We supply survey equipment to crews who inspect road and bridge decks and want close pictures without closing a lane.
We need a six-rotor inspection drone with a two-axis camera mount to add to our range. Our customers fly it, and repair it themselves.

1. Volume is 100 a year. It is a middle-priced product: cheap spares matter more than looks.
2. It carries the camera that we already sell: 650 g, 140 mm wide, 115 mm high and 110 mm deep, with a 1/4-20 UNC tripod socket and its own cell.
3. The camera looks from 25° above the horizon to 25° past straight down, and stays level while the aircraft leans 25° to either side. Looking straight down, a 60° cone must be free of the aircraft.
4. The pilot gets a live picture and can release the shutter from the ground.
5. It hovers for 12 minutes on one charge. Packs are 14.8 V lithium-polymer, which our customers' chargers take.
6. For gusts, full thrust is at least 1.8 times the take-off weight.
7. Take-off mass with the camera is at most 6 kg.
8. Ready to fly, it fits inside a circle of 1.3 m and is at most 550 mm high.
9. It stands on ground that slopes by 15°. On flat ground, at least 10 mm stays free under the camera at every angle it can reach.
10. It survives a hard landing of 2.5 g on one side of its landing gear.
11. In a hover, its own wiring disturbs the compass by no more than a tenth of the earth's field (about 50 µT).
12. It flies in dry weather over dusty roads. Rain is not required.
13. A crew changes the battery without tools, and a damaged arm with hand tools and no soldering. The battery can be disconnected by hand.

The designer's answer:

**1. Loads from the brief**

My first budget of 4.5 kg is too low: the pieces sized below add up to about 5.4 kg. That is an estimate until one is weighed, so I calculate with 5.4 kg, or 53 N. A 2.5 g landing on one side is 53 × 2.5 = 133 N, or 66 N on each of two legs.

**2. Propellers: hover time against the 1.3 m circle**

- 14 inch propellers (356 mm) on an 800 mm motor circle stand 400 mm apart. That leaves 44 mm between tips and a span of 1,156 mm.
- 16 inch propellers with the same gap need a 900 mm circle and span 1,306 mm, which is too wide.
- 12 inch propellers need 14/12 of the hover power, about 750 W instead of 640 W. That leaves 11.4 minutes.

The ideal hover power is 53^1.5 / √(2 × 1.225 × 0.597 m²) = 319 W. With half lost in motors and blades, I take 640 W.

**3. Motors with little to spare at full throttle**

I buy 580 rpm/V outrunners that drive the propellers directly.
- At 7,000 rpm I expect 18 N and 20 A per rotor. Six give 108 N, 2.0 times the weight.
- Full throttle needs 0.32 N m against a peak of 0.33 N m, so it is for bursts only.
- A hover needs 8.8 N per rotor, so about 0.32 × 8.8/18 = 0.16 N m, against 0.27 N m steady.

**4. Arms that come out of a flat hub**

Each arm is a 15.875 × 0.7 mm tube in 6061-T6.
- From the outer clamp's face to the motor is 282 mm. 18 N × 282 mm over a section modulus of 121 mm³ gives 42 MPa, and the tube bends by 2.0 mm beyond the clamp.
- A 12.7 mm tube with the same wall would bend twice as far.
- Folding arms would add six hinges, and the size limit doesn't ask for them.

Two 1.6 mm G10 plates, 20 mm apart, hold each tube in two pairs of clamps at 62 and 112 mm radius. The outer clamps take 18 × 338/50 = 122 N. The cross bolt goes through the inner clamp, so the tube has no hole where it bends most.

**5. Pack between hub and camera**

A 10 Ah pack would hover for 148 Wh × 0.8 / 600 W = 11.8 minutes, which is just too short. The 12 Ah pack weighs 0.19 kg more, stands 44 mm high and lies on a tray under the hub. On top it would take the place of the flight electronics and the hatch over the distribution board. Four 54.6 mm posts leave 8 mm between the pack and the hub screws, whose domed heads face it. Two straps, rubber pads and a nose stop hold it, and it slides out at the tail.

**6. Legs that leave the view open**

Four arched legs in 6.35 mm G10 put the skids 370 mm apart. The arch leaves room for the camera to swing. Separate feet would save two tubes, but would dig into soft verges. Foam sleeves, 54 mm across, soften the landing. Two bent sheet beams join the legs to the tray posts and also carry the payload rails.

**7. A balanced camera between two direct-drive motors**

The tilt and roll axes cross close to the camera's centre of mass, so the motors hold almost no weight. I size them to reach 300°/s in 0.1 s, which is 52 rad/s².
- Tilt: about 0.0017 kg m² × 52 = 0.09 N m.
- Roll: about 0.0035 kg m² × 52 = 0.18 N m.
- Each motor gives 0.2 N m steady and 0.35 N m peak.

The yoke is bent from 1.9 mm sheet. Its flat bar alone would twist, so a 25.4 × 12.7 mm box tube is riveted along it. That is over 60 times as stiff in torsion (5,200 against 78 mm⁴).

The roll link, 1.06 kg, overhangs the roll motor's front bearing by about 85 mm. With the bearings 15 mm apart, the front one carries about 70 N at rest and 175 N at 2.5 g. This needs a test.

**8. Ten soft balls keep rotor vibration out**

The mount weighs about 1.28 kg and hangs on ten 400 g silicone balls: 128 g each at rest, 320 g at 2.5 g. Four slack ties catch it if balls tear. Even on rigid balls I estimate the mount's own lowest modes near 20 Hz; soft balls put them lower still, well under the rotors' 80 Hz in a hover.

**9. Compass on a mast**

The battery leads run side by side over the hub, 6.5 mm apart. At 43 A, a compass 23 mm above them would see about 106 µT, twice the earth's field. On the 150 mm mast it sits 193 mm above them and sees 1.5 µT from them. The supply pairs to the six arms spread 39 mm apart round the clamps, and add up to about 2.3 µT by estimate. A 120 mm mast would hold it 163 mm above the leads, where both together make 5.3 µT, just over the limit.

**10. Wiring that unplugs**

- Six motors at 20 A and the electronics make 124 A, through a 150 A anti-spark plug that is also the isolator.
- Each arm has its own 30 A fuse, speed controller and plug.
- Leads to the camera pass through the hollow motor shafts, so they only twist.
- A converter and a 5.8 GHz transmitter send the picture. The converter also works the shutter.

**Making 100 a year**

- Hub plates, deck, tray, legs and isolator plate: routed from G10 sheet, with no tooling to pay for.
- Clamp halves (2,400 a year from one mould), motor mounts and caps (600 each): PA6-GF30 in two-plate moulds. All shapes draw one way.
- Beams, yoke, cradle, hanger arms and battery stop: 5052-H32 sheet, laser-cut and bent.
- Arms, hanger and yoke brace: sawn from stock tube and drilled in jigs. The skid tubes need no holes and are only sawn and anodised.
- Mast foot, puck seat and pivot parts: turned. Tray posts: sawn from bar, with turned ends.
- Mast: sawn from 7075-T6 rod, with two milled flats. Rail clamps: milled. Foam sleeves and rubber pads: cut.
- Distribution board: our own layout in FR4 with four heavy copper layers, etched and assembled.
- Bought: motors, propellers, the other electronics, rails, balls, bearings and fasteners.

**Assembly and service**

1. Solder the heavy leads to the distribution board on the bench.
2. Press the clamps into the hub plates, fit posts and board, and close the hub with its screws a turn slack.
3. Build each arm with its motor and speed controller, slide it in, bolt it and plug it in. Then tighten the hub.
4. Add tray, beams, legs, foam and skid tubes.
5. Fit rails, isolator plate and balls, then the deck with mast and puck.
6. Build the camera mount, snap it onto the balls and close the safety ties.
7. Fit and balance the camera, strap in the pack, fit the propellers, and plug in the battery last.

To change an arm, take out the pack, slacken the hub screws, take out the cross bolt, and pull the power plug and the signal plug. With the deck off, the plugs pulled and the power module freed to follow on its soldered leads, the board lifts out through the hatch.

**Verdict on each need**

1. Volume: met, with short-run processes. Cost: not costed; parts, moulds and spares must be priced before release.
2. Camera: met. Its 140 mm fit between cheeks 158 mm apart. It has a 1/4-20 screw and a strap as a second hold.
3. Angles: met, 30° each way against 25°. View: met; the skids lie over 70° off the lens axis, and the cone ends at 30°.
4. Picture and shutter: fitted; range to be tested.
5. Hover: not shown yet. With 7 W for the electronics, 178 Wh × 0.8 / 647 W = 13.2 minutes, but the half lost in motors and blades is a guess. The measured draw must stay under 710 W.
6. Thrust: 2.0 times the weight by estimate, to be tested.
7. Mass: about 5.4 kg, to be weighed.
8. Size: met, 1,156 mm across against 1,300 and 531 mm high against 550.
9. Slope: met; it tips at about 30° against 15°, with the centre of mass near 245 mm. Clearance: 15 mm as drawn with both axes on their stops and 42 mm looking straight down, against 10 mm. Balls and foam may sag by 5 mm at most, which must be measured.
10. Landing: the balls carry 320 g of their 400 g. In the legs, even one 5 × 6.35 mm chord taking all 66 N across its 60 mm window would see 66 × 30 / 26.5 = 75 MPa, against about 240 MPa for G10. Both hold by calculation; to be tested. The foam can crush by 14.5 mm, so the camera must not land on its stops: the manual must have the pilot turn it straight down first, and the flight controller must do so in a loss-of-signal landing.
11. Compass: met by estimate, with about 1.5 µT from the main leads and up to 2.3 µT from the arms' leads. That makes 3.8 µT against the limit of 5 µT; to be tested.
12. Dry weather: met. Dust: to be tested, since the motor windings are open. Rain stays excluded for the same reason.
13. Service: met. Straps and battery plug open by hand; an arm takes hex keys and a spanner.

Two more weak spots remain. The centre of mass lies about 8 mm behind the hub's axis, so the rear rotors work slightly harder, by about 0.3 N each on 8.8 N. A 120 mm mast would have its own frequency at about 70 Hz, close to the rotors' 80 Hz. The 150 mm mast has it at about 70 × (105/135)^1.5 = 48 Hz, which the rotors still pass as they speed up, so it needs a test, and damping if the compass shakes. 
The propellers have no guards and can cut a hand badly. The buyer must still say whether crews need guards; the circle leaves 72 mm for them all round. The flight controller must be set to start the motors only once the pilot arms them by radio, and the manual must keep people clear from then until the propellers stop.

design.py (build123d, millimetres) builds the pieces and their assembly, and ends with product, the parts list, where each made piece names the folder of its shop programs. Its other words: bodies: what moves as one, the first standing still; joins: how the copies of a body hold; joints: a tree, each at 0 in the pose drawn; cables: drawn only; order: each copy with the way it comes from, and how far; show: about six seconds of the product at work; yearly: how many are made in a year; spec: the ratings, loads, sizes and flows of such a product; drives: what moves each axis; tools: tool points with their payload; balances: it walks, flies, swims or balances. Part 1 of 3:

FILE: design.py
"""Six-rotor inspection drone with a two-axis camera mount. The skids run along y and the nose points to +y, with the green skid to starboard."""

import math
from collections import namedtuple

from build123d import *


# ---- Screws: head diameter, head height, key; nuts: across flats, hexagon's height, whole height
CAP_HEADS = {3: (5.5, 3, 2.5), 4: (7, 4, 3)}  # ISO 4762
BUTTON_HEADS = {3: (5.7, 1.65, 2), 4: (7.6, 2.2, 2.5)}  # ISO 7380
LOCKNUTS = {3: (5.5, 2.4, 4), 4: (7, 3.2, 5), 6: (10, 5.2, 7)}  # ISO 10511
M3, M4, M6 = 3, 4, 6
M3_CLEAR, M4_CLEAR = 3.4, 4.5
M3_ACCESS, M4_ACCESS = 6.5, 8.5  # a button head passes
M3_CORE, M4_CORE, TAP_SPARE = 2.5, 3.3, 2  # tap drills, and how far they go past a blind thread
WASHER_D, WASHER_BORE, WASHER_T = 12, 6.4, 1.6  # ISO 7089 M6
SPRING_WASHER_D, SPRING_WASHER_BORE, SPRING_WASHER_T = 9, 4.3, 0.5  # DIN 137 M4, pressed flat from 1 mm; it follows the laminate as it settles
RIVET_D, RIVET_HOLE, RIVET_BULB, RIVET_MANDREL = 3.2, 3.3, 4.6, 2  # dome-head blind rivet, for a grip of 1.5 to 3.5
RIVET_HEAD, RIVET_RIM, RIVET_CROWN = 6.7, 0.45, 1.3
LEAD_IN = 0.5

# ---- Arms
ARM_COUNT = 6
ARM_PITCH = 360 / ARM_COUNT
MOTOR_R = 400
ARM_Z = 318
TUBE_D, TUBE_WALL = 15.875, 0.7  # 5/8 inch tube, for arms and skids
ARM_START, ARM_L = 52, 370
PEG_D, PEG_HOLE, PEG_ENTRY = 3, 3.2, 1.5  # a peg clocks the tube in the motor mount, and a cross bolt in the inner clamp
CLAMP_RS = (62, 112)  # one moulded half serves both; the tube bends most at the outer clamp, and is not drilled there
CLAMP_L, CLAMP_W, CLAMP_H = 31, 12, 10  # wide enough to make the two hub plates bend as one
CLAMP_GAP = 0.3  # each half stands this far off the tube's middle, so that the screws squeeze
CLAMP_SCREW_Y = 11.5
CLAMP_DRAFT, PIN_DRAFT, CORE_FILLET = 1, 0.6, 0.6
CLAMP_SIDE_DRAFT = 3  # the saddle's core shuts on the cavity along the sides
CLAMP_POCKET_Y, CLAMP_POCKET_L, CLAMP_POCKET_W, CLAMP_ROOF = 5.8, 4.4, 7, 2.2  # cored out from the saddle
SPIGOT_D, SPIGOT_HOLE, SPIGOT_H = 3.1, 3, 2  # two press into the hub plate, and keep each half in place until the hub is closed

# ---- Motor mounts
MOUNT_L, MOUNT_W, MOUNT_BULGE, MOUNT_CORNER = 50, 34, 42, 5.5
MOUNT_H, CAP_H = 12.5, 10.5
MOUNT_WALL, MOUNT_FLOOR, MOUNT_DRAFT = 2, 2.5, 4
MOUNT_SCREW_X = MOUNT_L / 2 - MOUNT_CORNER
MOUNT_ROOM_L = 31  # between the two saddles
MOUNT_POCKET_L, MOUNT_POCKET_W = 5, 14
MOUNT_PEG_X = -11
MOUNT_SHAFT_HOLE = 9
LIMITER_D, LIMITER_FLANGE_D, LIMITER_FLANGE = 4.5, 7, 0.5  # metal sleeves take the pull of the motor screws off the nylon floor
NUT_POCKET_AF, NUT_POCKET_DEPTH, HEAD_POCKET_D, HEAD_POCKET_DEPTH = 5.6, 5, 6, 3

# ---- Rotor motors: 3542 outrunner, 12 teeth, 14 magnets
MOTOR_D, MOTOR_H = 35, 42
MOTOR_BASE_H = 5
MOTOR_VENT_R, MOTOR_VENT_L, MOTOR_VENT_W = 11.7, 7, 4.5
MOTOR_CROSS = (19, 25)  # standard 19 / 25 cross of M3 holes
MOTOR_HOLES = [(way * pitch / 2 * math.cos(math.radians(angle)), way * pitch / 2 * math.sin(math.radians(angle)))
               for pitch, angle in zip(MOTOR_CROSS, (45, 135)) for way in (1, -1)]
MOTOR_TUBE_D, MOTOR_TUBE_H = 12, 33
MOTOR_SHAFT = 4
MOTOR_BEARING_D, MOTOR_BEARING_W, MOTOR_BEARING_Z = 9, 4, 1.5  # 684
MOTOR_CLIP_D, MOTOR_CLIP_T = 7, 0.6
STATOR_D, STATOR_H, STATOR_Z, STATOR_TEETH = 28, 20, 9.5, 12
COIL_END = 3
AIR_GAP, MAGNET_T, MAGNETS = 0.3, 2, 14
BELL_Z, BELL_TOP, BELL_CROWN = 6, 39, 4
PROP_SEAT_D, PROP_STUD_L = 14, 19

# ---- Propellers, 14 x 5.5 inch
PROP_PITCH = 140
ROTOR_RPM, ROTOR_AMPS, ROTOR_THRUST = 7000, 20, 18  # full throttle on a pack that has sagged to 13.9 V: 0.32 N m, and newtons; six lift 2.0 times the weight
PROP_HUB_D, PROP_HUB_H = 16, 8
PROP_ROOT_ANGLE = 28
BLADE_ROWS = [(5, 10, 4.5), (19, 15, 4), (38, 25, 3.4), (65, 32, 3), (97, 31, 2.5), (129, 26, 2), (156, 18, 1.4), (172, 11, 1), (178, 4, 0.6)]  # radius, chord, thickness
BLADE_FOIL = [(0.5, 0), (0.38, 0.5), (0.1, 0.75), (-0.25, 0.5), (-0.5, 0), (-0.25, -0.08), (0.1, -0.22), (0.38, -0.3)]  # in chords and thicknesses
PROP_ANGLES = (70, -50, 75, 65, 115, 130)

# ---- Speed controllers
ESC_R, ESC_L, ESC_W, ESC_H = 228, 54, 26, 10
ESC_TIE_X = 16
LEAD_PITCH = 7
BULLET_D, BULLET_L = 5, 14  # 3.5 mm bullets in their sleeves
TIE_W, TIE_T, TIE_HEAD = 3.6, 1.2, (6, 6, 4.5)
TIE, SMALL_TIE = (TIE_W, TIE_T, TIE_HEAD), (2.5, 1, (5, 4.7, 3.6))
TIE_HOLE = 4.5
ROTOR_PLUG_R, PLUG_TIE_R, LEAD_TIE_R = 158, 165, 335  # each arm unplugs outside the hub
BUNDLE_PITCH, BUNDLE_Z = 2.9, 9.5

# ---- Hub
HUB_T, PLATE_T = 1.6, 1.6  # the hub plates; deck and isolator plate
HUB_R, HUB_FLAT, HUB_CORNER = 120, 50, 8
HUB_WINDOW_R, HUB_WINDOW_L, HUB_WINDOW_W, WINDOW_CORNER = 96, 20, 50, 5  # the power module passes through on its leads
ARM_WINDOW_L, ARM_WINDOW_W = 32, 24  # the lower plate is lightened under each arm, between its clamps
HUB_VENT, HUB_HATCH = 28, 88  # with the deck off and its leads unplugged, the distribution board lifts out through the hatch
MAIN_LEAD_D, MAIN_TIE_Y, MAIN_TIE_PITCH = 6.5, 54, 16  # 8 AWG, tied to the upper plate and to the tray
HUB_LOW_Z = ARM_Z - CLAMP_H - HUB_T
HUB_TOP_Z = ARM_Z + CLAMP_H + HUB_T
DECK_L, DECK_W, DECK_CORNER, DECK_RISE = 120, 112, 12, 20
DECK_POSTS = (100, 90)
FLIGHT_CONTROLLER_Y = -20
DECK_WINDOW_W, DECK_WINDOW_L, DECK_WINDOW_PITCH = 18, 34, 40
DECK_Z = HUB_TOP_Z + DECK_RISE
DECK_TOP_Z = DECK_Z + PLATE_T
SPACER_D = 6

# ---- Distribution board
BOARD_D, BOARD_T, BOARD_RISE = 84, 1.6, 3
BOARD_HOLES, BOARD_HOLE = 30.5, 3.2  # standard 30.5 mm square
BOARD_Z = HUB_LOW_Z + HUB_T + BOARD_RISE
ESC_PAD_R, ESC_PAD_ANGLE, ESC_PAD_HOLE = 36, 15, 2.2
BATTERY_PAD_X, BATTERY_PAD_Y, BATTERY_PAD_HOLE = 7, 23, 4.8
OVER_HUB_Z = HUB_TOP_Z + 9
BOARD_OUTLETS = {"mount": (7.5, -23), "video": (-2.5, -23), "radios": (-12, -23)}  # JST VH for the two at 14.8 V, JST XH for 5 V

# ---- Mast
MAST_Y, MAST_D, MAST_L, MAST_BORE = 40, 5, 150, 5.1
FOOT_D, FOOT_RIM, FOOT_NECK_D, FOOT_CONE_H, FOOT_H = 28, 3, 11, 30, 38
FOOT_SOCKET, FOOT_SET_Z = 20, 34
MAST_FLAT_DEPTH, MAST_FLAT_L = 0.5, 6.35  # the set screws of foot and seat bear on flats, which give the compass its heading
MAST_SCREW_ANGLES = (20, 160)  # both toward the nose, so that foot and puck fit one way only
FOOT_SCREW_R, FOOT_THREAD, PUCK_SCREW_R, PUCK_THREAD = 7, 6, 9.5, 6
SEAT_D, SEAT_T, SEAT_BOSS_D, SEAT_H, SEAT_SOCKET, SEAT_SET_Z = 28, 2, 11, 11, 9, 7
PUCK_D, PUCK_H = 46, 10
MAST_Z = DECK_TOP_Z + FOOT_H - FOOT_SOCKET
SEAT_TOP_Z = MAST_Z + MAST_L + SEAT_H - SEAT_SOCKET
EDGE_BREAK = 0.4

# ---- Tray and battery
POST_D, POST_L, POST_THREAD = 7.938, 54.6, 10
POST_X, POST_Y = 69, 40
TRAY_W, TRAY_TAIL_Y, TRAY_T, TRAY_CORNER = 168, -85, HUB_T, 10
TRAY_SHOULDER_Y, TRAY_NECK, TRAY_NOSE = 58, (42, 80), (28, 106)
TRAY_WINDOW_L, TRAY_WINDOW_W, TRAY_WINDOW_PITCH = 44, 56, 52
TRAY_SIDE_X, TRAY_SIDE_L, TRAY_SIDE_W = 60, 60, 34
TRAY_TOP_Z = HUB_LOW_Z - POST_L
TRAY_Z = TRAY_TOP_Z - TRAY_T
BATTERY_L, BATTERY_W, BATTERY_H, BATTERY_EDGE, BATTERY_Y = 170, 68, 44, 4, 4
STRAP_W, STRAP_T, STRAP_Y, STRAP_SLOT = 20, 1.5, 66, 3.5  # near the pack's ends, where a hand reaches them
GRIP_PAD_L, GRIP_PAD_W, GRIP_PAD_T = 60, 22, 1  # the straps press the pack onto rubber
BATTERY_Z = TRAY_TOP_Z + GRIP_PAD_T
BATTERY_STOP_W, BATTERY_STOP_H, BATTERY_STOP_FOOT, BATTERY_STOP_SCREWS = 50, 24, 16, (15, 10.5)
BATTERY_STOP_Y = BATTERY_Y + BATTERY_L / 2
MAIN_LEAD_X, TRAY_TIE_Y, TRAY_TIE_PITCH = -52, 62, 10

# ---- Landing gear
SKID_X, SKID_L = 185, 280
FOAM_D, FOAM_L, FOAM_BORE, FOAM_SLOT = 54, 300, 15.5, 7.938  # foam tube for 5/8 inch pipe
SKID_Z = FOAM_D / 2
LEG_Y, LEG_T = 55, 6.35
LEG_FOOT_W, LEG_ANKLE_Z, LEG_TOP_Z = 25, 68, 246
LEG_OUTER_R, LEG_INNER_R = 200, 250
LEG_ROOT_X, LEG_ROOT_Z = 62, 226
LEG_CHORD, LEG_RUNG = 5, 5
LEG_RUNG_ANGLES = (13, 24, 43, 53)  # about the centre of the outer edge
LEG_SLIT, LEG_SLIT_L, LEG_PINCH_Z, LEG_PINCH_HOLE = 3.5, 66, 62, 3.2  # the slit foot pinches the skid tube
LEG_BOLTS = [(76, 234), (99, 224)]
LEG_CORNER = 2.5
FOAM_SLOT_DEPTH, FOAM_SLOT_RUN = (FOAM_D + LEG_FOOT_W) / 2, LEG_FOOT_W - 3
THIN, THICK = 1.52, 1.9  # sheet gauges
BEND_R = 2
BEAM_T = THICK
BEAM_L, BEAM_FLANGE, BEAM_WAIST, BEAM_DEPTH = 214, 20, 26.5, 34
BEAM_WAIST_L, BEAM_KNEE_L, BEAM_CORNER = 128, 170, 4
BEAM_Y = LEG_Y - LEG_T / 2

# ---- Payload rails and isolator
RAIL_D, RAIL_BORE, RAIL_L, RAIL_PITCH, RAIL_Z = 10, 8, 140, 60, 234  # standard 10 mm rails at 60 mm centres
GROMMET_HOLE, GROMMET_BORE, GROMMET_D, GROMMET_LIP = 14, 9.5, 18, 2
RAIL_CLAMP_L, RAIL_CLAMP_T, RAIL_CLAMP_UP, RAIL_CLAMP_DOWN = 28, 8, 7, 12
RAIL_CLAMP_SLIT, RAIL_CLAMP_SCREW_X, RAIL_CLAMP_CORNER = 2, 9.5, 1.5
RAIL_CLAMP_Y = BEAM_Y - BEAM_T - GROMMET_LIP - RAIL_CLAMP_T / 2  # the clamps stand against the grommets
ISOLATOR_L, ISOLATOR_W, ISOLATOR_Y, ISOLATOR_CORNER = 147, 110, 22.5, 8
ISOLATOR_WINDOWS = [(0, 62, 70), (71, 54, 34)]  # y, width, length
ISOLATOR_Z = RAIL_Z - RAIL_CLAMP_DOWN - PLATE_T
DAMPER_X, DAMPER_Y, DAMPER_ROWS = 45, 28, (-58, -38, 0, 38, 58)
SAFETY_SLACK = 3
DAMPER_D, DAMPER_H, DAMPER_NECK, DAMPER_LIP_D, DAMPER_LIP, DAMPER_BORE = 18, 14, 9, 12, 2, 5

# ---- Camera mount, drawn looking toward -y and turned to the nose as a whole; its axes cross at GIMBAL_Z under the hub's middle
GIMBAL_Z = 110
TILT_POSE = -90  # the camera looks straight down
ROLL_RANGE, TILT_RANGE = 30, (-120, 30)  # 30 past straight down, for an aircraft that leans nose-up
MOUNT_SPEED = 300  # degrees a second: faster than the airframe turns, and far under the motors' free speed
STOP_SPARE, STOP_PLAY = 2, 1.2
ROLL_STOP_R, ROLL_STOP_D, ROLL_STOP_L = 31, 8, 30
TILT_STOP_R, TILT_STOP_ANGLE, TILT_STOP_EAR = 26, 135, 7
DRIVE_D, DRIVE_H, DRIVE_BORE = 46, 26, 7  # gimbal motor with a hollow shaft
DRIVE_BASE_H, DRIVE_BASE_PCD, DRIVE_BELL_PCD, DRIVE_CROWN = 6, 30, 20, 5.5
DRIVE_STATOR_D, DRIVE_STATOR_H, DRIVE_TEETH, DRIVE_MAGNETS = 40, 9, 24, 22
DRIVE_SHAFT, DRIVE_BEARING_D, DRIVE_BEARING_W, DRIVE_TUBE_D, DRIVE_TUBE_H = 10, 15, 4, 19, 20  # 6700
DRIVE_HOLE, BUSH_FLANGE_D, BUSH_FLANGE = 9, 12, 1  # bushes keep the leads off the sheet's edge
CAMERA_W, CAMERA_FRONT, CAMERA_BACK, CAMERA_BASE, CAMERA_SHOULDER = 140, -16, 38, -48, 40
CAMERA_TOP, CAMERA_GRIP_W, CAMERA_GRIP_Y, CAMERA_EDGE, CAMERA_HEEL = 64, 34, -44, 8, 4
PORT_Y, PORT_Z, PORT_L, PORT_W, PORT_DEPTH = 26, -30, 8, 3, 7  # video and remote socket, on the side away from the grip
PORT_PLUG_L, PORT_PLUG_W, PORT_PLUG_H, PORT_PLUG_Y, PORT_SPRING = 20, 9, 12, 22, 0.05  # angled plug with a sprung shell
LENS_X, LENS_Z, LENS_D, LENS_BASE_D, LENS_BASE_Y, LENS_Y = 6, -5, 66, 76, -34, -68
TRIPOD_D, TRIPOD_PITCH, TRIPOD_DEPTH, TRIPOD_Y = 6.35, 1.27, 7, 10  # 1/4-20 UNC tripod socket
TRIPOD_HEAD_D, TRIPOD_HEAD_H, TRIPOD_L, TRIPOD_SLOT_W, TRIPOD_SLOT_L = 18, 5, 8, 6.8, 13
PAD_L, PAD_W, PAD_T = 112, 36, 2  # leaves the screw standing 4.5 proud, as ISO 1222 asks
CAMERA_STRAP_X, CAMERA_STRAP_W = -41, 12  # over the grip: the camera can neither slide, swivel nor fall if its screw slackens
CRADLE_X, CRADLE_W, CRADLE_R, CRADLE_T = 10, 158, 34, THIN  # the cradle hangs off centre, to balance the tilt motor
CRADLE_FLOOR = CAMERA_BASE - PAD_T
CRADLE_SIDE = CRADLE_W / 2 + CRADLE_T
CRADLE_FRONT, CRADLE_BACK, CRADLE_CORNER, CRADLE_CROWN = -22, 30, 6, 22
CRADLE_TONGUE_Y, CRADLE_TONGUE_W = -58, 90  # kept short and centred on the roll axis, so that it swings 15 clear of the ground at the stops
CRADLE_NOTCH_X, CRADLE_NOTCH_Y, CRADLE_NOTCH_Z = 66, 8, -14  # floor and far cheek are cut back, so that fingers reach the camera's plug
CAMERA_TIE_X, CAMERA_TIE_Y, CAMERA_TIE_PITCH = 14, -45, 12
ACCESS_HOLE = 5  # a driver reaches the tilt motor's screws through the far cheek
SLEEVE_D, SLEEVE_BORE, SLEEVE_L, PIVOT_HOLE = 6.35, 4.1, 11, 4.2
YOKE_Y, YOKE_H, YOKE_END_D, YOKE_LOBE_R = 90, 34, 42, 41
BRACE_H, BRACE_W, BRACE_WALL = 25.4, 12.7, 1.2  # a box tube takes the twist of the yoke's bar
BRACE_RIVET_INSETS, BRACE_RIVET_Z = (8, 24), 7
YOKE_DRIVE_X = CRADLE_X - CRADLE_SIDE - DRIVE_H
YOKE_PIVOT_X = CRADLE_X + CRADLE_SIDE + SLEEVE_L - THICK
YOKE_LEAD_Y, YOKE_BAR_WINDOW = 52, (46, 36, 20)  # where the leads cross the arm; middle, length and width of a window
PIVOT_BEARING_D, PIVOT_BEARING_W, PIVOT_INNER_D = 13, 5, 6.9
HOUSING_D, HOUSING_FLANGE, HOUSING_BOSS_D, HOUSING_H, HOUSING_THROAT, HOUSING_PCD = 34, 5, 18, 8, 11, 26
HANGER_Y = YOKE_Y + THICK + DRIVE_H
HANGER_TOP = ISOLATOR_Z - DAMPER_H - GIMBAL_Z
HANGER_W, HANGER_D, HANGER_WALL, HANGER_Z = 50.8, 12.7, 1.6, (-20, 99)  # 2 x 1/2 inch box tube, with a gusseted arm riveted to each side
HANGER_BACK_Y, HANGER_WINDOW = HANGER_Y + HANGER_D, 22
HANGER_RIVETS = [(HANGER_Y + HANGER_D / 2, z) for z in (55, 69, 83)]
HANGER_ARM_DEPTH, GUSSET_Y, GUSSET_Z, GUSSET_CORNER, GUSSET_WINDOW = 8, 56, 48, 3, (101, 75, 22)  # shallow where the camera swings under it
CONTROLLER_Z, CONTROLLER_SCREWS = 67, (52, 32)
LEAD_TAIL_Y = HANGER_BACK_Y + 14
SINK_L, SINK_H, SINK_PLACES = 10, 6, [(-10, 7), (10, 7)]

# ---- Plugs: width and height. Each has a key, and no plug fits a socket of another voltage
PLUG_L, PLUG_KEY = 5, 0.8
SIGNAL = {pins: (pins * 2.54, 3) for pins in range(2, 7)}  # 5 V and signals, by the number of pins at 2.54 mm
PHASES, PACK = (3 * 2, 4), (2 * 3.96, 6)  # JST PH for a gimbal motor, JST VH for 14.8 V
PowerPlug = namedtuple("PowerPlug", "width height grip nose shroud key pin pitch")
QS8 = PowerPlug(30, 15, 26, 14, 1.2, 4, 8, 15)
XT30 = PowerPlug(10.2, 5.2, 9, 6, 0.6, 1.6, 2, 5)
XT30_SHELL_L, PLUG_PLAY, PIN_SLIT = 13, 0.1, 0.4

# ---- Cased electronics: length, width, height; plugs by the side that they face (degrees), their place along it and their size
FLIGHT_CONTROLLER = (56, 42, 13), {
    "rotor 6": (0, -15, SIGNAL[3]), "rotor 1": (0, -5, SIGNAL[3]), "rotor 2": (0, 5, SIGNAL[3]), "receiver": (0, 15, SIGNAL[3]), "puck": (90, -7, SIGNAL[6]), "lamp": (90, 12, SIGNAL[3]),
    "rotor 3": (180, -15, SIGNAL[3]), "radio": (180, -4.5, SIGNAL[4]), "rotor 4": (180, 5.5, SIGNAL[3]), "rotor 5": (180, 15, SIGNAL[3]),
    "power": (270, -18, SIGNAL[5]), "rail": (270, -5, SIGNAL[2]), "mount": (270, 6, SIGNAL[3]), "shutter": (270, 18, SIGNAL[3])}
CUSHION_L, CUSHION_T, CUSHION_PITCH = 12, 3, (40, 26)
RECEIVER = (38, 24, 11), {"signal": (270, 8, SIGNAL[3])}
STATUS_LAMP = (25, 25, 9), {"signal": (0, 0, SIGNAL[3])}
TELEMETRY_RADIO = (42, 22, 11), {"signal": (90, 12, SIGNAL[4])}
VIDEO_TRANSMITTER = (44, 34, 24), {"power": (270, -12, PACK), "video": (270, 10, SIGNAL[5])}
VIDEO_CONVERTER = (48, 14, 9), {"camera": (0, 0, SIGNAL[4]), "video": (270, -14, SIGNAL[5]), "shutter": (270, 2, SIGNAL[3])}
MOUNT_CONTROLLER = (62, 42, 6), {"power": (0, -5, PACK), "command": (0, 5, SIGNAL[3]), "sensor": (180, -5.5, SIGNAL[4]), "tilt": (180, 6, PHASES), "roll": (90, 14, PHASES)}
MOUNT_SENSOR = (30, 18, 7), {"signal": (180, 0, SIGNAL[4])}
POWER_MODULE = (34, 48, 18), {"controller": (180, -13, SIGNAL[5])}
MODULE_X, MODULE_Y, MODULE_SCREW_X, MODULE_THREAD = -61, -69, 11, 7  # its mouth overhangs the tray's tail, so that the plug stands free all round
AERIAL_D, AERIAL_STUB = 10, 10
TELEMETRY_AERIAL, VIDEO_AERIAL = (58, 12), (62, 140)  # length, lean from upright
COIL_X, COIL_Z, COIL_R, COIL_TURNS, COIL_PITCH, COIL_TIE_ANGLE = 149, 103, 42, 4, 2.4, 16

ON_BASE = (Align.CENTER, Align.CENTER, Align.MIN)
UNDER = (Align.CENTER, Align.CENTER, Align.MAX)
FROM_CORNER = (Align.MIN, Align.MIN)


def polar(radius, angle):
    return radius * math.cos(math.radians(angle)), radius * math.sin(math.radians(angle))


def corners(x, y):
    return [(sx * x, sy * y) for sy in (-1, 1) for sx in (-1, 1)]


def bolt_circle(diameter, count=4, start=45):
    return [polar(diameter / 2, start + k * 360 / count) for k in range(count)]


# ---------------------------------------------------------------- standard parts

def make_cap_screw(d, length):
    head_d, head_h, key = CAP_HEADS[d]
    with BuildPart() as screw:
        Cylinder(head_d / 2, head_h, align=ON_BASE)
        chamfer(screw.edges().sort_by(Axis.Z)[-1], d / 10)
        Cylinder(d / 2, length, align=UNDER)
        with BuildSketch(Plane.XY.offset(head_h)):
            RegularPolygon(key / 2, 6, major_radius=False)
        extrude(amount=-0.55 * head_h, mode=Mode.SUBTRACT)
    return screw.part


def make_button_screw(d, length):
    head_d, head_h, key = BUTTON_HEADS[d]
    with BuildPart() as screw:
        with BuildSketch(Plane.XZ):
            with BuildLine():
                Polyline((0.6 * key, head_h), (0, head_h), (0, -length), (d / 2, -length), (d / 2, 0), (head_d / 2, 0), (head_d / 2, 0.15 * head_h))
                RadiusArc((head_d / 2, 0.15 * head_h), (0.6 * key, head_h), -d)
            make_face()
        revolve(axis=Axis.Z)
        with BuildSketch(Plane.XY.offset(head_h)):
            RegularPolygon(key / 2, 6, major_radius=False)
        extrude(amount=-0.6 * head_h, mode=Mode.SUBTRACT)
    return screw.part


def make_set_screw():
    with BuildPart() as screw:
        Cylinder(M3 / 2, M3, align=UNDER)
        with BuildSketch():
            RegularPolygon(M3 / 4, 6, major_radius=False)
        extrude(amount=-1.2, mode=Mode.SUBTRACT)
    return screw.part


def make_locknut(d):
    flats, hexagon_h, height = LOCKNUTS[d]
    with BuildPart() as nut:
        with BuildSketch():
            RegularPolygon(flats / 2, 6, major_radius=False)
        extrude(amount=hexagon_h)
        Cylinder(0.47 * flats, height, align=ON_BASE)
        chamfer(nut.edges().sort_by(Axis.Z)[-1], d / 8)
        Hole(d / 2)
    return nut.part


def make_ring(outside, bore, height):
    """A washer, spacer, bearing ring or length of tube, standing on z = 0."""
    with BuildPart() as ring:
        with BuildSketch():
            Circle(outside / 2)
            Circle(bore / 2, mode=Mode.SUBTRACT)
        extrude(amount=height)
    return ring.part


def make_limiter():
    """The flange lies on z = 0, with the knurled sleeve under it."""
    with BuildPart() as limiter:
        Cylinder(LIMITER_FLANGE_D / 2, LIMITER_FLANGE, align=ON_BASE)
        Cylinder(LIMITER_D / 2, MOUNT_FLOOR, align=UNDER)
        Hole(BOARD_HOLE / 2)
    return limiter.part


def make_blind_rivet(grip):
    """As set, in one piece with its broken mandrel"""
    bore, back, tail = RIVET_MANDREL / 2, -grip, -grip - RIVET_D
    with BuildPart() as rivet:
        with BuildSketch(Plane.XZ):
            with BuildLine():
                Polyline((RIVET_HEAD / 2, RIVET_RIM), (RIVET_HEAD / 2, 0), (RIVET_D / 2, 0), (RIVET_D / 2, back))
                Spline((RIVET_D / 2, back), (RIVET_BULB / 2, back - 0.4 * RIVET_D), (RIVET_D / 2, tail), tangents=((1, 0), (-0.2, -1)))  # swollen by the mandrel
                Polyline((RIVET_D / 2, tail), (bore, tail - bore), (0, tail - bore), (0, RIVET_RIM), (bore, RIVET_RIM), (bore, RIVET_CROWN))
                RadiusArc((bore, RIVET_CROWN), (RIVET_HEAD / 2, RIVET_RIM), RIVET_HEAD)
            make_face()
        revolve(axis=Axis.Z)
    return rivet.part


def make_grommet():
    with BuildPart() as grommet:
        with Locations((0, 0, GROMMET_LIP / 2), (0, 0, -BEAM_T - GROMMET_LIP / 2)):
            Cylinder(GROMMET_D / 2, GROMMET_LIP)
        fillet(grommet.edges().filter_by(GeomType.CIRCLE), 0.4 * GROMMET_LIP)
        Cylinder(GROMMET_HOLE / 2, BEAM_T, align=UNDER)
        Hole(GROMMET_BORE / 2)
    return grommet.part


def make_lead_bush(length):
    with BuildPart() as bush:
        Cylinder(BUSH_FLANGE_D / 2, BUSH_FLANGE, align=ON_BASE)
        Cylinder(DRIVE_HOLE / 2, length, align=UNDER)
        Hole(DRIVE_BORE / 2)
        fillet(bush.edges().group_by(Axis.Z)[-1], 0.6 * BUSH_FLANGE)
    return bush.part


def make_damping_ball():
    """Hangs from the isolator plate, whose underside is z = 0, and carries a hanger arm."""
    top, bottom = PLATE_T, -DAMPER_H - THIN
    neck, lip, bore = DAMPER_NECK / 2, DAMPER_LIP_D / 2, DAMPER_BORE / 2
    with BuildPart() as ball:
        with BuildSketch(Plane.XZ):
            with BuildLine():
                Polyline((lip, 0), (neck, 0), (neck, top), (lip, top), (neck, top + DAMPER_LIP), (bore, top + DAMPER_LIP), (bore, -DAMPER_LIP))
                ThreePointArc((bore, -DAMPER_LIP), (DAMPER_D / 2 - DAMPER_LIP, -DAMPER_H / 2), (bore, DAMPER_LIP - DAMPER_H))
                Polyline((bore, DAMPER_LIP - DAMPER_H), (bore, bottom - DAMPER_LIP), (neck, bottom - DAMPER_LIP), (lip, bottom), (neck, bottom), (neck, -DAMPER_H), (lip, -DAMPER_H))
                ThreePointArc((lip, -DAMPER_H), (DAMPER_D / 2, -DAMPER_H / 2), (lip, 0))
            make_face()
        revolve(axis=Axis.Z)
    return ball.part


def cable_tie(bundle, head_at, size=TIE):
    """A tie drawn round the outline of a bundle, with its head on the +y side at head_at."""
    width, thickness, head = size
    with BuildPart() as tie:
        with BuildSketch():
            add(bundle)
            offset(amount=thickness)
            add(bundle, mode=Mode.SUBTRACT)
        extrude(amount=width / 2, both=True)
        with Locations((head_at[0], head_at[1] + thickness / 2)):
            Box(head[0], head[2], head[1], align=(Align.CENTER, Align.MIN, Align.CENTER))
    return tie.part


def make_panel_tie(pitch, panel, height, size=TIE):
    """Through two holes in a panel whose face is y = 0, and over the leads that lie on it."""
    width = pitch - math.sqrt(TIE_HOLE ** 2 - size[0] ** 2)  # drawn tight against the holes' sides
    with BuildSketch() as bundle:
        with Locations((0, (height - panel) / 2)):
            Rectangle(width, height + panel)
        fillet(bundle.vertices().group_by(Axis.Y)[-1], min(height, width) / 2 - 0.2)
    return cable_tie(bundle.sketch, (0, height), size)


def make_safety_tie():
    """A slack loop through a damping ball and round both plates' edges. The ball's axis is x, with its top at the origin; +y points outward."""
    length, bore_side, outside = 2 * DAMPER_LIP + PLATE_T + DAMPER_H + THIN + SAFETY_SLACK, math.sqrt(DAMPER_BORE ** 2 - SMALL_TIE[0] ** 2) / 2, ISOLATOR_W / 2 - DAMPER_X + SAFETY_SLACK
    with BuildSketch() as loop:
        with Locations((0, bore_side)):
            Rectangle(length, outside - bore_side, align=FROM_CORNER)
        fillet(loop.vertices().group_by(Axis.Y)[-1], SAFETY_SLACK)
    return cable_tie(loop.sketch, (length / 2, outside), SMALL_TIE)


def tube_with_load(width, height, corner):
    """The outline round an arm tube and what lies on top of it."""
    r, side, shoulder = TUBE_D / 2, width / 2 - corner, TUBE_D / 2 + (corner if width > TUBE_D else height - corner)
    lean = math.degrees(math.atan2(shoulder, side) - math.acos((r - corner) / math.hypot(side, shoulder)))
    (x0, y0), (x1, y1) = polar(r, lean), polar(corner, lean)
    with BuildSketch() as outline:
        Circle(r)
        Polygon((x0, y0), (side + x1, shoulder + y1), (-side - x1, shoulder + y1), (-x0, y0), align=None)
        with Locations((0, r + height / 2)):
            RectangleRounded(width, height, corner)
    return outline.sketch


def make_controller_tie():
    return cable_tie(tube_with_load(ESC_W, ESC_H, 3), (0, TUBE_D / 2 + ESC_H))


def make_lead_tie():
    return cable_tie(tube_with_load(3 * BUNDLE_PITCH + 1, 3.2, 1.4), (0, TUBE_D / 2 + 3.2))


def make_plug_tie():
    r, side, top = TUBE_D / 2, XT30.width / 2, TUBE_D / 2 + XT30.height
    x, y = polar(r, math.degrees(math.atan2(top, side) - math.acos(r / math.hypot(side, top))))
    with BuildSketch() as outline:
        Circle(r)
        Polygon((x, y), (side, top), (-side, top), (-x, y), align=None)
    return cable_tie(outline.sketch, (0, top))


def make_coil_tie():
    depth = LEG_T + (COIL_TURNS + 1) * COIL_PITCH
    with BuildSketch() as bundle:
        with Locations((0, depth / 2)):
            Rectangle(LEG_CHORD + 0.1, depth)
    return cable_tie(bundle.sketch, (0, depth))


# ---------------------------------------------------------------- hub

def hub_outline(centre_hole):
    """What the two hub plates share: a flat, the holes of two clamps and a window for each arm."""
    with BuildSketch() as outline:
        Polygon(*[Vector(HUB_R, side * HUB_FLAT / 2).rotate(Axis.Z, k * ARM_PITCH) for k in range(ARM_COUNT) for side in (-1, 1)], align=None)
        fillet(outline.vertices(), HUB_CORNER)
        with PolarLocations(HUB_WINDOW_R, ARM_COUNT, ARM_PITCH / 2):
            RectangleRounded(HUB_WINDOW_L, HUB_WINDOW_W, WINDOW_CORNER, mode=Mode.SUBTRACT)
        Circle(centre_hole / 2, mode=Mode.SUBTRACT)
        with PolarLocations(0, ARM_COUNT):
            with Locations([(r, side * CLAMP_SCREW_Y) for r in CLAMP_RS for side in (-1, 1)] + [(CLAMP_RS[0], 0)]):
                Circle(M3_CLEAR / 2, mode=Mode.SUBTRACT)
            with Locations([(r, side * CLAMP_POCKET_Y) for r in CLAMP_RS for side in (-1, 1)]):
                Circle(SPIGOT_HOLE / 2, mode=Mode.SUBTRACT)
    return outline.sketch


def make_lower_hub_plate():
    with BuildPart() as plate:
        extrude(hub_outline(HUB_VENT), amount=HUB_T)
        with BuildSketch():
            with PolarLocations(sum(CLAMP_RS) / 2, ARM_COUNT):
                RectangleRounded(ARM_WINDOW_L, ARM_WINDOW_W, WINDOW_CORNER)
        extrude(amount=HUB_T, mode=Mode.SUBTRACT)
        with Locations(corners(POST_X, POST_Y)):
            Hole(M4_CLEAR / 2)
        with GridLocations(BOARD_HOLES, BOARD_HOLES, 2, 2):
            Hole(M3_CLEAR / 2)
    return plate.part


def make_upper_hub_plate():
    with BuildPart() as plate:
        extrude(hub_outline(HUB_HATCH), amount=HUB_T)
        with GridLocations(*DECK_POSTS, 2, 2):
            Hole(M3_CLEAR / 2)
        with Locations([(side * MAIN_TIE_PITCH / 2, MAIN_TIE_Y) for side in (-1, 1)]):
            Hole(TIE_HOLE / 2)
    return plate.part


FOOT_SCREWS, PUCK_SCREWS = ([polar(radius, angle) for angle in MAST_SCREW_ANGLES] for radius in (FOOT_SCREW_R, PUCK_SCREW_R))


def make_deck():
    with BuildPart() as deck:
        with BuildSketch():
            RectangleRounded(DECK_L, DECK_W, DECK_CORNER)
            with Locations((0, FLIGHT_CONTROLLER_Y)):
                with GridLocations(DECK_WINDOW_PITCH, 0, 3, 1):
                    RectangleRounded(DECK_WINDOW_W, DECK_WINDOW_L, WINDOW_CORNER, mode=Mode.SUBTRACT)
        extrude(amount=PLATE_T)
        with GridLocations(*DECK_POSTS, 2, 2):
            Hole(M3_CLEAR / 2)
        with Locations([(x, MAST_Y + y) for x, y in FOOT_SCREWS]):
            Hole(M3_CLEAR / 2)
    return deck.part


def clamp_body():
    with BuildPart() as body:
        with BuildSketch(Plane.XY.offset(CLAMP_GAP)):
            RectangleRounded(CLAMP_W, CLAMP_L, CLAMP_W / 2 - 1)
        extrude(amount=CLAMP_H - CLAMP_GAP, taper=CLAMP_SIDE_DRAFT)
        with Locations([(0, side * CLAMP_POCKET_Y, CLAMP_H) for side in (-1, 1)]):
            Cylinder(SPIGOT_D / 2, SPIGOT_H, align=ON_BASE)
        chamfer(body.edges().group_by(Axis.Z)[-1], LEAD_IN)
    return body.part


def cored(outline, depth, draft):
    """What a mould's core takes out: drafted, with a rounded floor."""
    with BuildPart() as core:
        extrude(outline, amount=depth, taper=draft)
        fillet(core.edges().group_by(Axis.Z)[-1], CORE_FILLET)
    return core.part


def make_clamp_half():
    """One half; the tube runs along x through the origin."""
    with BuildPart() as clamp:
        add(clamp_body())
        with BuildSketch():  # the saddle, flared at both ends for the tube to slide in
            flare = [(CLAMP_W / 2 - 2 * LEAD_IN, TUBE_D / 2), (CLAMP_W / 2, TUBE_D / 2 + LEAD_IN), (CLAMP_W, TUBE_D / 2 + LEAD_IN), (CLAMP_W, 0)]
            Polygon(*flare[::-1], *[(-x, y) for x, y in flare], align=None)
        revolve(axis=Axis.X, mode=Mode.SUBTRACT)
        with BuildSketch(mode=Mode.PRIVATE) as pockets:
            with GridLocations(0, 2 * CLAMP_POCKET_Y, 1, 2):
                RectangleRounded(CLAMP_POCKET_W, CLAMP_POCKET_L, 1)
        add(cored(pockets.sketch, CLAMP_H - CLAMP_ROOF, CLAMP_DRAFT), mode=Mode.SUBTRACT)
        with BuildSketch(Plane.XY.offset(CLAMP_H)):
            with GridLocations(0, 2 * CLAMP_SCREW_Y, 1, 2):
                Circle(M3_CLEAR / 2)
        extrude(amount=-CLAMP_H, taper=-PIN_DRAFT, mode=Mode.SUBTRACT)
        Hole(PEG_HOLE / 2)
    return clamp.part


def make_distribution_board():
    with BuildPart() as board:
        Cylinder(BOARD_D / 2, BOARD_T, align=ON_BASE)
        with GridLocations(BOARD_HOLES, BOARD_HOLES, 2, 2):
            Hole(BOARD_HOLE / 2)
        with Locations([polar(ESC_PAD_R, k * ARM_PITCH + side * ESC_PAD_ANGLE) for k in range(ARM_COUNT) for side in (-1, 1)]):
            Hole(ESC_PAD_HOLE / 2)
        with Locations([(side * BATTERY_PAD_X, BATTERY_PAD_Y) for side in (-1, 1)]):
            Hole(BATTERY_PAD_HOLE / 2)
    return board.part


# ---------------------------------------------------------------- arms and rotors

ARM_PEG_XS = [r - ARM_START for r in (CLAMP_RS[0], MOTOR_R + MOUNT_PEG_X)]


def make_arm():
    with BuildPart() as arm:
        with BuildSketch(Plane.YZ):
            Circle(TUBE_D / 2)
            Circle(TUBE_D / 2 - TUBE_WALL, mode=Mode.SUBTRACT)
        extrude(amount=ARM_L)
        with Locations([(x, 0) for x in ARM_PEG_XS]):
            Hole(PEG_HOLE / 2)
    return arm.part


def motor_vents():
    """Three cooling slots; they run on through mount and cap."""
    with BuildSketch() as vents:
        with PolarLocations(MOTOR_VENT_R, 3, -90, 270):
            SlotOverall(MOTOR_VENT_L, MOTOR_VENT_W, rotation=90)
    return vents.sketch


def mount_outline():
    with BuildSketch() as outline:
        Rectangle(MOUNT_L, MOUNT_W)
        Circle(MOUNT_BULGE / 2)
        fillet([v for v in outline.vertices() if abs(v.Y) > MOUNT_W / 4], MOUNT_CORNER)
    return outline.sketch


def mount_body(height):
    with BuildPart() as body:
        extrude(Pos(0, 0, CLAMP_GAP) * mount_outline(), amount=height - CLAMP_GAP, taper=MOUNT_DRAFT)
        fillet(body.edges().group_by(Axis.Z)[-1], 1)
    return body.part


def mount_shell(height):
    """Half of the split housing: hollow, with two saddles and a closed outer end. The tube comes from -x."""
    with BuildPart() as shell:
        add(mount_body(height))
        with BuildSketch(Plane.XY.offset(CLAMP_GAP), mode=Mode.PRIVATE) as room:
            Circle(MOUNT_BULGE / 2 - MOUNT_WALL)
            Rectangle(MOUNT_ROOM_L, MOUNT_BULGE, mode=Mode.INTERSECT)
            fillet([v for v in room.vertices() if abs(v.Y) > 1], MOUNT_WALL)
        add(cored(room.sketch, height - MOUNT_FLOOR - CLAMP_GAP, MOUNT_DRAFT), mode=Mode.SUBTRACT)
        with BuildSketch(Plane.XY.offset(CLAMP_GAP), mode=Mode.PRIVATE) as pockets:
            with GridLocations(MOUNT_L - 2 * MOUNT_WALL - MOUNT_POCKET_L, 0, 2, 1):
                RectangleRounded(MOUNT_POCKET_L, MOUNT_POCKET_W, 1.5)
        add(cored(pockets.sketch, height - MOUNT_WALL - CLAMP_GAP, MOUNT_DRAFT), mode=Mode.SUBTRACT)
        with BuildSketch(Plane.YZ.offset(MOUNT_L / 2 - MOUNT_WALL - 0.5)):
            Circle(TUBE_D / 2)
        extrude(amount=-MOUNT_L, mode=Mode.SUBTRACT)
        with BuildSketch(Plane.XY.offset(height)):
            with Locations(corners(MOUNT_SCREW_X, CLAMP_SCREW_Y)):
                Circle(M3_CLEAR / 2)
        extrude(amount=-height, taper=-PIN_DRAFT, mode=Mode.SUBTRACT)
        extrude(motor_vents(), amount=height, mode=Mode.SUBTRACT)
    return shell.part


def head_pockets():
    with BuildPart() as pockets:
        with BuildSketch(Plane.XY.offset(MOUNT_H - HEAD_POCKET_DEPTH)):
            with Locations(corners(MOUNT_SCREW_X, CLAMP_SCREW_Y)):
                Circle(HEAD_POCKET_D / 2)
        extrude(amount=HEAD_POCKET_DEPTH, taper=-CLAMP_DRAFT)
    return pockets.part


def make_motor_mount():
    with BuildPart() as mount:
        add(mount_shell(MOUNT_H))
        add(head_pockets(), mode=Mode.SUBTRACT)
        with BuildSketch(Plane.XY.offset(MOUNT_H - MOUNT_FLOOR)):
            with Locations((MOUNT_PEG_X, 0)):
                Circle(PEG_D / 2)
        extrude(amount=TUBE_D / 2 - PEG_ENTRY - MOUNT_H + MOUNT_FLOOR)
        Hole(MOUNT_SHAFT_HOLE / 2)
        with Locations(MOTOR_HOLES):
            Hole(LIMITER_D / 2)
    return mount.part


def nut_pockets():
    with BuildPart() as pockets:
        with BuildSketch(Plane.XY.offset(CAP_H - NUT_POCKET_DEPTH)):
            with Locations(corners(MOUNT_SCREW_X, CLAMP_SCREW_Y)):
                RegularPolygon(NUT_POCKET_AF / 2, 6, major_radius=False)
        extrude(amount=NUT_POCKET_DEPTH, taper=-CLAMP_DRAFT)
    return pockets.part


def make_mount_cap():
    with BuildPart() as cap:
        add(mount_shell(CAP_H))
        add(nut_pockets(), mode=Mode.SUBTRACT)
        Hole(MOUNT_SHAFT_HOLE / 2)  # drain
    return cap.part


def wound_stator(diameter, bore, z, height, teeth, coil_end):
    """Laminated teeth with their coils standing out at both ends."""
    with BuildPart() as stator:
        with Locations((0, 0, z + height / 2)):
            Cylinder(diameter / 2, height)
            Cylinder(diameter / 2 - 1, height + 2 * coil_end)
            with PolarLocations(diameter / 2, teeth):
                Box(0.7 * (diameter - bore), 1, 2 * height, mode=Mode.SUBTRACT)
        Hole(bore / 2)
    return stator.part


def magnet_ring(diameter, stator_d, z, height, magnets):
    """The bell's steel ring with its magnets bonded inside."""
    inside = stator_d / 2 + AIR_GAP
    with BuildPart() as ring:
        with BuildSketch(Plane.XY.offset(z)):
            Circle(diameter / 2)
            Circle(inside, mode=Mode.SUBTRACT)
            with PolarLocations(inside, magnets):
                Rectangle(2 * min(MAGNET_T, diameter / 2 - inside - 1), 1.2, mode=Mode.SUBTRACT)
        extrude(amount=height)
    return ring.part


def make_motor_base():
    with BuildPart() as base:
        Cylinder(MOTOR_D / 2, MOTOR_BASE_H, align=ON_BASE)
        chamfer(base.edges().sort_by(Axis.Z)[0], 1.5)
        extrude(motor_vents(), amount=MOTOR_BASE_H, mode=Mode.SUBTRACT)
        Cylinder(MOTOR_TUBE_D / 2, MOTOR_TUBE_H, align=ON_BASE)
        with Locations((-MOTOR_D / 2, 0, MOTOR_BASE_H / 2 + 0.5)):
            Box(6, 3 * BUNDLE_PITCH + 1, MOTOR_BASE_H - 1)  # sleeve of the phase leads
        with Locations(MOTOR_HOLES):
            Hole(M3 / 2)
        Hole(MOTOR_CLIP_D / 2)
        Cylinder(MOTOR_BEARING_D / 2, MOTOR_BEARING_Z + MOTOR_BEARING_W, align=ON_BASE, mode=Mode.SUBTRACT)
        with Locations((0, 0, MOTOR_TUBE_H)):
            Cylinder(MOTOR_BEARING_D / 2, MOTOR_BEARING_W, align=UNDER, mode=Mode.SUBTRACT)
    return base.part


def make_motor_stator():
    return wound_stator(STATOR_D, MOTOR_TUBE_D, STATOR_Z, STATOR_H, STATOR_TEETH, COIL_END)


def make_motor_bell():
    crown = BELL_TOP - BELL_CROWN
    with BuildPart() as bell:
        with Locations((0, 0, crown)):
            Cylinder(MOTOR_D / 2, BELL_CROWN, align=ON_BASE)
        chamfer(bell.edges().sort_by(Axis.Z)[-1], BELL_CROWN - 1)
        with PolarLocations((PROP_SEAT_D + STATOR_D) / 4 + 0.3, 6):
            Hole(3)  # air windows
        add(magnet_ring(MOTOR_D, STATOR_D, BELL_Z, crown - BELL_Z, MAGNETS))
        with BuildSketch(Plane.XZ):  # shaft with its clip, propeller seat and M6 stud
            shaft, clip_top = MOTOR_SHAFT / 2, MOTOR_BEARING_Z - 0.1
            Polygon((0, 0), (shaft, 0), (shaft, clip_top - MOTOR_CLIP_T), (MOTOR_CLIP_D / 2, clip_top - MOTOR_CLIP_T), (MOTOR_CLIP_D / 2, clip_top), (shaft, clip_top),
                    (shaft, MOTOR_TUBE_H + 0.1), (shaft + 1, MOTOR_TUBE_H + 0.1), (shaft + 1, crown), (PROP_SEAT_D / 2, crown), (PROP_SEAT_D / 2, MOTOR_H), (M6 / 2, MOTOR_H),
                    (M6 / 2, MOTOR_H + PROP_STUD_L - 0.6), (M6 / 2 - 0.6, MOTOR_H + PROP_STUD_L), (0, MOTOR_H + PROP_STUD_L), align=None)
        revolve(axis=Axis.Z)
    return bell.part


def make_propeller(hand):
    """hand 1 lifts when it turns anticlockwise seen from above, -1 clockwise."""
    with BuildPart() as blade:
        for radius, chord, thickness in BLADE_ROWS:
            angle = min(math.degrees(math.atan(PROP_PITCH / (2 * math.pi * radius))), PROP_ROOT_ANGLE)
            with BuildSketch(Plane.YZ.offset(radius)):
                with BuildLine():
                    Spline([Vector(hand * u * chord, v * thickness).rotate(Axis.Z, hand * angle) + (0, PROP_HUB_H / 2 - 0.5) for u, v in BLADE_FOIL], periodic=True)
                make_face()
        loft()
    with BuildPart() as propeller:
        Cylinder(PROP_HUB_D / 2, PROP_HUB_H, align=ON_BASE)
        with PolarLocations(0, 2):
            add(blade.part)
        Hole(M6 / 2 + 0.05)
    return propeller.part


def make_speed_controller():
    """Board, heat plate and capacitor in a shrink sleeve; the bullets face +x."""
    with BuildPart() as controller:
        Box(ESC_L, ESC_W, ESC_H, align=ON_BASE)
        fillet(controller.edges(), 3)
        with BuildSketch(Plane.YZ.offset(ESC_L / 2 - 3)):
            with Locations([(k * LEAD_PITCH, ESC_H / 2) for k in (-1, 0, 1)]):
                Circle(BULLET_D / 2)
        extrude(amount=BULLET_L + 3)
    return controller.part


# ---------------------------------------------------------------- mast

def make_mast_foot():
    with BuildPart() as foot:
        with BuildSketch(Plane.XZ):
            Polygon((0, 0), (FOOT_D / 2, 0), (FOOT_D / 2, FOOT_RIM), (FOOT_NECK_D / 2, FOOT_CONE_H), (FOOT_NECK_D / 2, FOOT_H), (0, FOOT_H), align=None)
        revolve(axis=Axis.Z)
        with Locations((0, 0, FOOT_H)):
            Hole(MAST_BORE / 2, FOOT_SOCKET)
        ends = foot.edges().filter_by(GeomType.CIRCLE).group_by(Axis.Z)
        chamfer(ends[0] + ends[-1], EDGE_BREAK)
        with Locations(FOOT_SCREWS):
            Cylinder(M3 / 2, FOOT_THREAD, align=ON_BASE, mode=Mode.SUBTRACT)
            Cylinder(M3_CORE / 2, FOOT_THREAD + TAP_SPARE, align=ON_BASE, mode=Mode.SUBTRACT)
        with BuildSketch(Plane.XZ):
            with Locations((0, FOOT_SET_Z)):
                Circle(M3 / 2)
        extrude(amount=FOOT_NECK_D, mode=Mode.SUBTRACT)
    return foot.part


MAST_FLAT_ZS = (DECK_TOP_Z + FOOT_SET_Z - MAST_Z, SEAT_TOP_Z - SEAT_SET_Z - MAST_Z)


def make_mast():
    with BuildPart() as mast:
        Cylinder(MAST_D / 2, MAST_L, align=ON_BASE)
        with Locations([(0, -MAST_D / 2, z) for z in MAST_FLAT_ZS]):
            Box(MAST_D, 2 * MAST_FLAT_DEPTH, MAST_FLAT_L, mode=Mode.SUBTRACT)
    return mast.part


def make_puck_seat():
    """The face that takes the puck is z = 0; the socket opens toward +z."""
    with BuildPart() as seat:
        Cylinder(SEAT_D / 2, SEAT_T, align=ON_BASE)
        Cylinder(SEAT_BOSS_D / 2, SEAT_H, align=ON_BASE)
        with Locations((0, 0, SEAT_H)):
            Hole(MAST_BORE / 2, SEAT_SOCKET)
        ends = seat.edges().filter_by(GeomType.CIRCLE).group_by(Axis.Z)
        chamfer(ends[0] + ends[-1], EDGE_BREAK)
        with Locations([(x, -y) for x, y in PUCK_SCREWS]):
            Hole(M3_CLEAR / 2)
        with BuildSketch(Plane.XZ):
            with Locations((0, SEAT_SET_Z)):
                Circle(M3 / 2)
        extrude(amount=-SEAT_BOSS_D, mode=Mode.SUBTRACT)
    return seat.part


def make_satellite_puck():
    with BuildPart() as puck:
        Cylinder(PUCK_D / 2, PUCK_H, align=ON_BASE)
        fillet(puck.edges().sort_by(Axis.Z)[-1], PUCK_H / 2)
        fillet(puck.edges().sort_by(Axis.Z)[0], 2)
        with Locations(PUCK_SCREWS):
            Cylinder(M3 / 2, PUCK_THREAD, align=ON_BASE, mode=Mode.SUBTRACT)
    return puck.part


# ---------------------------------------------------------------- tray and landing gear

def make_tray_post():
    with BuildPart() as post:
        Cylinder(POST_D / 2, POST_L, align=ON_BASE)
        chamfer(post.edges().filter_by(GeomType.CIRCLE), EDGE_BREAK)
        with Locations((0, 0, 0), (0, 0, POST_L)):
            Cylinder(M4 / 2, 2 * POST_THREAD, mode=Mode.SUBTRACT)
            Cylinder(M4_CORE / 2, 2 * (POST_THREAD + TAP_SPARE), mode=Mode.SUBTRACT)
    return post.part


STOP_SCREWS = [(side * BATTERY_STOP_SCREWS[0], BATTERY_STOP_Y + BATTERY_STOP_SCREWS[1]) for side in (-1, 1)]
MODULE_SCREWS = [(side * MODULE_SCREW_X, 0) for side in (-1, 1)]

def make_battery_tray():
    half = [(TRAY_W / 2, TRAY_TAIL_Y), (TRAY_W / 2, TRAY_SHOULDER_Y), TRAY_NECK, TRAY_NOSE]
    with BuildPart() as tray:
        with BuildSketch() as plate:
            Polygon(*half, *[(-x, y) for x, y in half[::-1]], align=None)
            fillet(plate.vertices(), TRAY_CORNER)
            with GridLocations(0, TRAY_WINDOW_PITCH, 1, 2):
                RectangleRounded(TRAY_WINDOW_W, TRAY_WINDOW_L, WINDOW_CORNER, mode=Mode.SUBTRACT)
            with GridLocations(2 * TRAY_SIDE_X, 0, 2, 1):
                RectangleRounded(TRAY_SIDE_W, TRAY_SIDE_L, WINDOW_CORNER, mode=Mode.SUBTRACT)
            with Locations(corners((BATTERY_W + STRAP_SLOT) / 2, STRAP_Y)):
                SlotCenterToCenter(STRAP_W, STRAP_SLOT, rotation=90, mode=Mode.SUBTRACT)
        extrude(amount=TRAY_T)
        with Locations(corners(POST_X, POST_Y)):
            Hole(M4_CLEAR / 2)
        with Locations(STOP_SCREWS + [(MODULE_X + x, MODULE_Y + y) for x, y in MODULE_SCREWS]):
            Hole(M3_CLEAR / 2)
        with Locations([(MAIN_LEAD_X + side * TRAY_TIE_PITCH / 2, TRAY_TIE_Y) for side in (-1, 1)]):
            Hole(TIE_HOLE / 2)
    return tray.part


def make_grip_pad():
    with BuildPart() as pad:
        with BuildSketch():
            RectangleRounded(GRIP_PAD_L, GRIP_PAD_W, WINDOW_CORNER)
        extrude(amount=GRIP_PAD_T)
    return pad.part


def make_battery_stop():
    """The pack's nose meets y = 0; the foot lies on the tray, ahead of it."""
    bend = BEND_R + THIN
    with BuildPart() as stop:
        with BuildSketch() as foot:
            with Locations((-BATTERY_STOP_W / 2, bend)):
                Rectangle(BATTERY_STOP_W, BATTERY_STOP_FOOT - bend, align=FROM_CORNER)
            fillet(foot.vertices().group_by(Axis.Y)[-1], WINDOW_CORNER)
            with Locations([(x, y - BATTERY_STOP_Y) for x, y in STOP_SCREWS]):
                Circle(M3_CLEAR / 2, mode=Mode.SUBTRACT)
        extrude(amount=THIN)
        add(sheet_bend(Plane((0, bend, bend), x_dir=(0, -1, 0), z_dir=(0, 0, -1)), THIN, BATTERY_STOP_W))
        with BuildSketch(Plane.XZ) as face:
            with Locations((-BATTERY_STOP_W / 2, bend)):
                Rectangle(BATTERY_STOP_W, BATTERY_STOP_H - bend, align=FROM_CORNER)
            fillet(face.vertices().group_by(Axis.Y)[-1], WINDOW_CORNER)
        extrude(amount=-THIN)
    return stop.part


def make_battery():
    with BuildPart() as battery:
        Box(BATTERY_W, BATTERY_L, BATTERY_H, align=ON_BASE)
        fillet(battery.edges(), BATTERY_EDGE)
    return battery.part


def make_battery_strap():
    """Closed round battery and tray; z = 0 is the tray's underside."""
    with BuildSketch() as load:
        Rectangle(BATTERY_W, BATTERY_Z + BATTERY_H - TRAY_Z, align=(Align.CENTER, Align.MIN))
        fillet(load.vertices().group_by(Axis.Y)[-1], BATTERY_EDGE)
    with BuildPart() as strap:
        with BuildSketch(Plane.XZ):
            add(load.sketch)
            offset(amount=STRAP_T)
            add(load.sketch, mode=Mode.SUBTRACT)
        extrude(amount=STRAP_W / 2, both=True)
    return strap.part


def sheet_bend(plane, thickness, width):
    """A quarter bend about the plane's y axis, from its +x round to its +z, width wide and centred."""
    with BuildPart() as bend:
        with BuildSketch(plane):
            with Locations((BEND_R + thickness / 2, 0)):
                Rectangle(thickness, width)
        revolve(axis=Axis(plane.origin, -plane.y_dir), revolution_arc=90)
    return bend.part


def make_leg_beam():
    """The legs lie on y = 0, the tray on z = 0."""
    bend = BEND_R + BEAM_T
    half = [(BEAM_L / 2, -bend), (BEAM_L / 2, -BEAM_DEPTH), (BEAM_KNEE_L / 2, -BEAM_DEPTH), (BEAM_WAIST_L / 2, -BEAM_WAIST)]
    with BuildPart() as beam:
        with BuildSketch(Plane.XZ) as web:
            Polygon(*[(-x, z) for x, z in half], *half[::-1], align=None)
            fillet([v for v in web.vertices() if v.Y < -2 * bend], BEAM_CORNER)
            with Locations([(side * x, z - TRAY_Z) for x, z in LEG_BOLTS for side in (-1, 1)]):
                Circle(M4_CLEAR / 2, mode=Mode.SUBTRACT)
            with Locations([(side * RAIL_PITCH / 2, RAIL_Z - TRAY_Z) for side in (-1, 1)]):
                Circle(GROMMET_HOLE / 2, mode=Mode.SUBTRACT)
        extrude(amount=-BEAM_T)
        add(sheet_bend(Plane((0, bend, -bend), x_dir=(0, -1, 0), z_dir=(0, 0, 1)), BEAM_T, BEAM_L))
        with BuildSketch() as flange:
            with Locations((-BEAM_L / 2, bend)):
                Rectangle(BEAM_L, BEAM_FLANGE - bend, align=FROM_CORNER)
            fillet(flange.vertices().group_by(Axis.Y)[-1], BEAM_CORNER)
            with Locations([(side * POST_X, BEAM_Y - POST_Y) for side in (-1, 1)]):
                Circle(M4_CLEAR / 2, mode=Mode.SUBTRACT)
        extrude(amount=-BEAM_T)
    return beam.part


LEG_CENTRE = (SKID_X + LEG_FOOT_W / 2 - LEG_OUTER_R, LEG_ANKLE_Z)


def make_leg():
    """Lies flat: x runs out from the hub's axis, y up from the ground."""
    inner, outer = SKID_X - LEG_FOOT_W / 2, SKID_X + LEG_FOOT_W / 2
    shoulder = (LEG_CENTRE[0] + math.sqrt(LEG_OUTER_R ** 2 - (LEG_TOP_Z - LEG_ANKLE_Z) ** 2), LEG_TOP_Z)
    with BuildSketch() as outline:
        with BuildLine():
            Line((outer, SKID_Z), (outer, LEG_ANKLE_Z))
            RadiusArc((outer, LEG_ANKLE_Z), shoulder, -LEG_OUTER_R)
            Polyline(shoulder, (LEG_ROOT_X, LEG_TOP_Z), (LEG_ROOT_X, LEG_ROOT_Z))
            RadiusArc((LEG_ROOT_X, LEG_ROOT_Z), (inner, LEG_ANKLE_Z), LEG_INNER_R)
            Line((inner, LEG_ANKLE_Z), (inner, SKID_Z))
            ThreePointArc((inner, SKID_Z), (SKID_X, SKID_Z - LEG_FOOT_W / 2), (outer, SKID_Z))
        make_face()
    with BuildSketch() as windows:
        add(outline.sketch)
        offset(amount=-LEG_CHORD)
        Polygon(LEG_CENTRE, *[Vector(polar(2 * LEG_OUTER_R, angle)) + LEG_CENTRE for angle in (LEG_RUNG_ANGLES[0], LEG_RUNG_ANGLES[-1])], align=None, mode=Mode.INTERSECT)
        with Locations([Location(LEG_CENTRE, angle) for angle in LEG_RUNG_ANGLES[1:-1]]):
            Rectangle(3 * LEG_OUTER_R, LEG_RUNG, mode=Mode.SUBTRACT)
        fillet(windows.vertices(), LEG_CORNER)
    with BuildPart() as leg:
        with BuildSketch() as plate:
            add(outline.sketch)
            fillet([v for v in plate.vertices() if v.Y > LEG_ROOT_Z - 1], 2 * LEG_CORNER)
            add(windows.sketch, mode=Mode.SUBTRACT)
            with Locations((SKID_X, SKID_Z)):
                Circle(TUBE_D / 2, mode=Mode.SUBTRACT)
                with Locations((0, LEG_SLIT_L / 2)):
                    SlotOverall(LEG_SLIT_L, LEG_SLIT, rotation=90, mode=Mode.SUBTRACT)
            with Locations(LEG_BOLTS):
                Circle(M4_CLEAR / 2, mode=Mode.SUBTRACT)
        extrude(amount=LEG_T / 2, both=True)
        with Locations((SKID_X, LEG_PINCH_Z)):
            Cylinder(LEG_PINCH_HOLE / 2, 2 * LEG_FOOT_W, rotation=(0, 90, 0), mode=Mode.SUBTRACT)
    return leg.part


def make_skid_tube():
    with BuildPart() as tube:
        with BuildSketch(Plane.YZ):
            Circle(TUBE_D / 2)
            Circle(TUBE_D / 2 - TUBE_WALL, mode=Mode.SUBTRACT)
        extrude(amount=SKID_L / 2, both=True)
    return tube.part
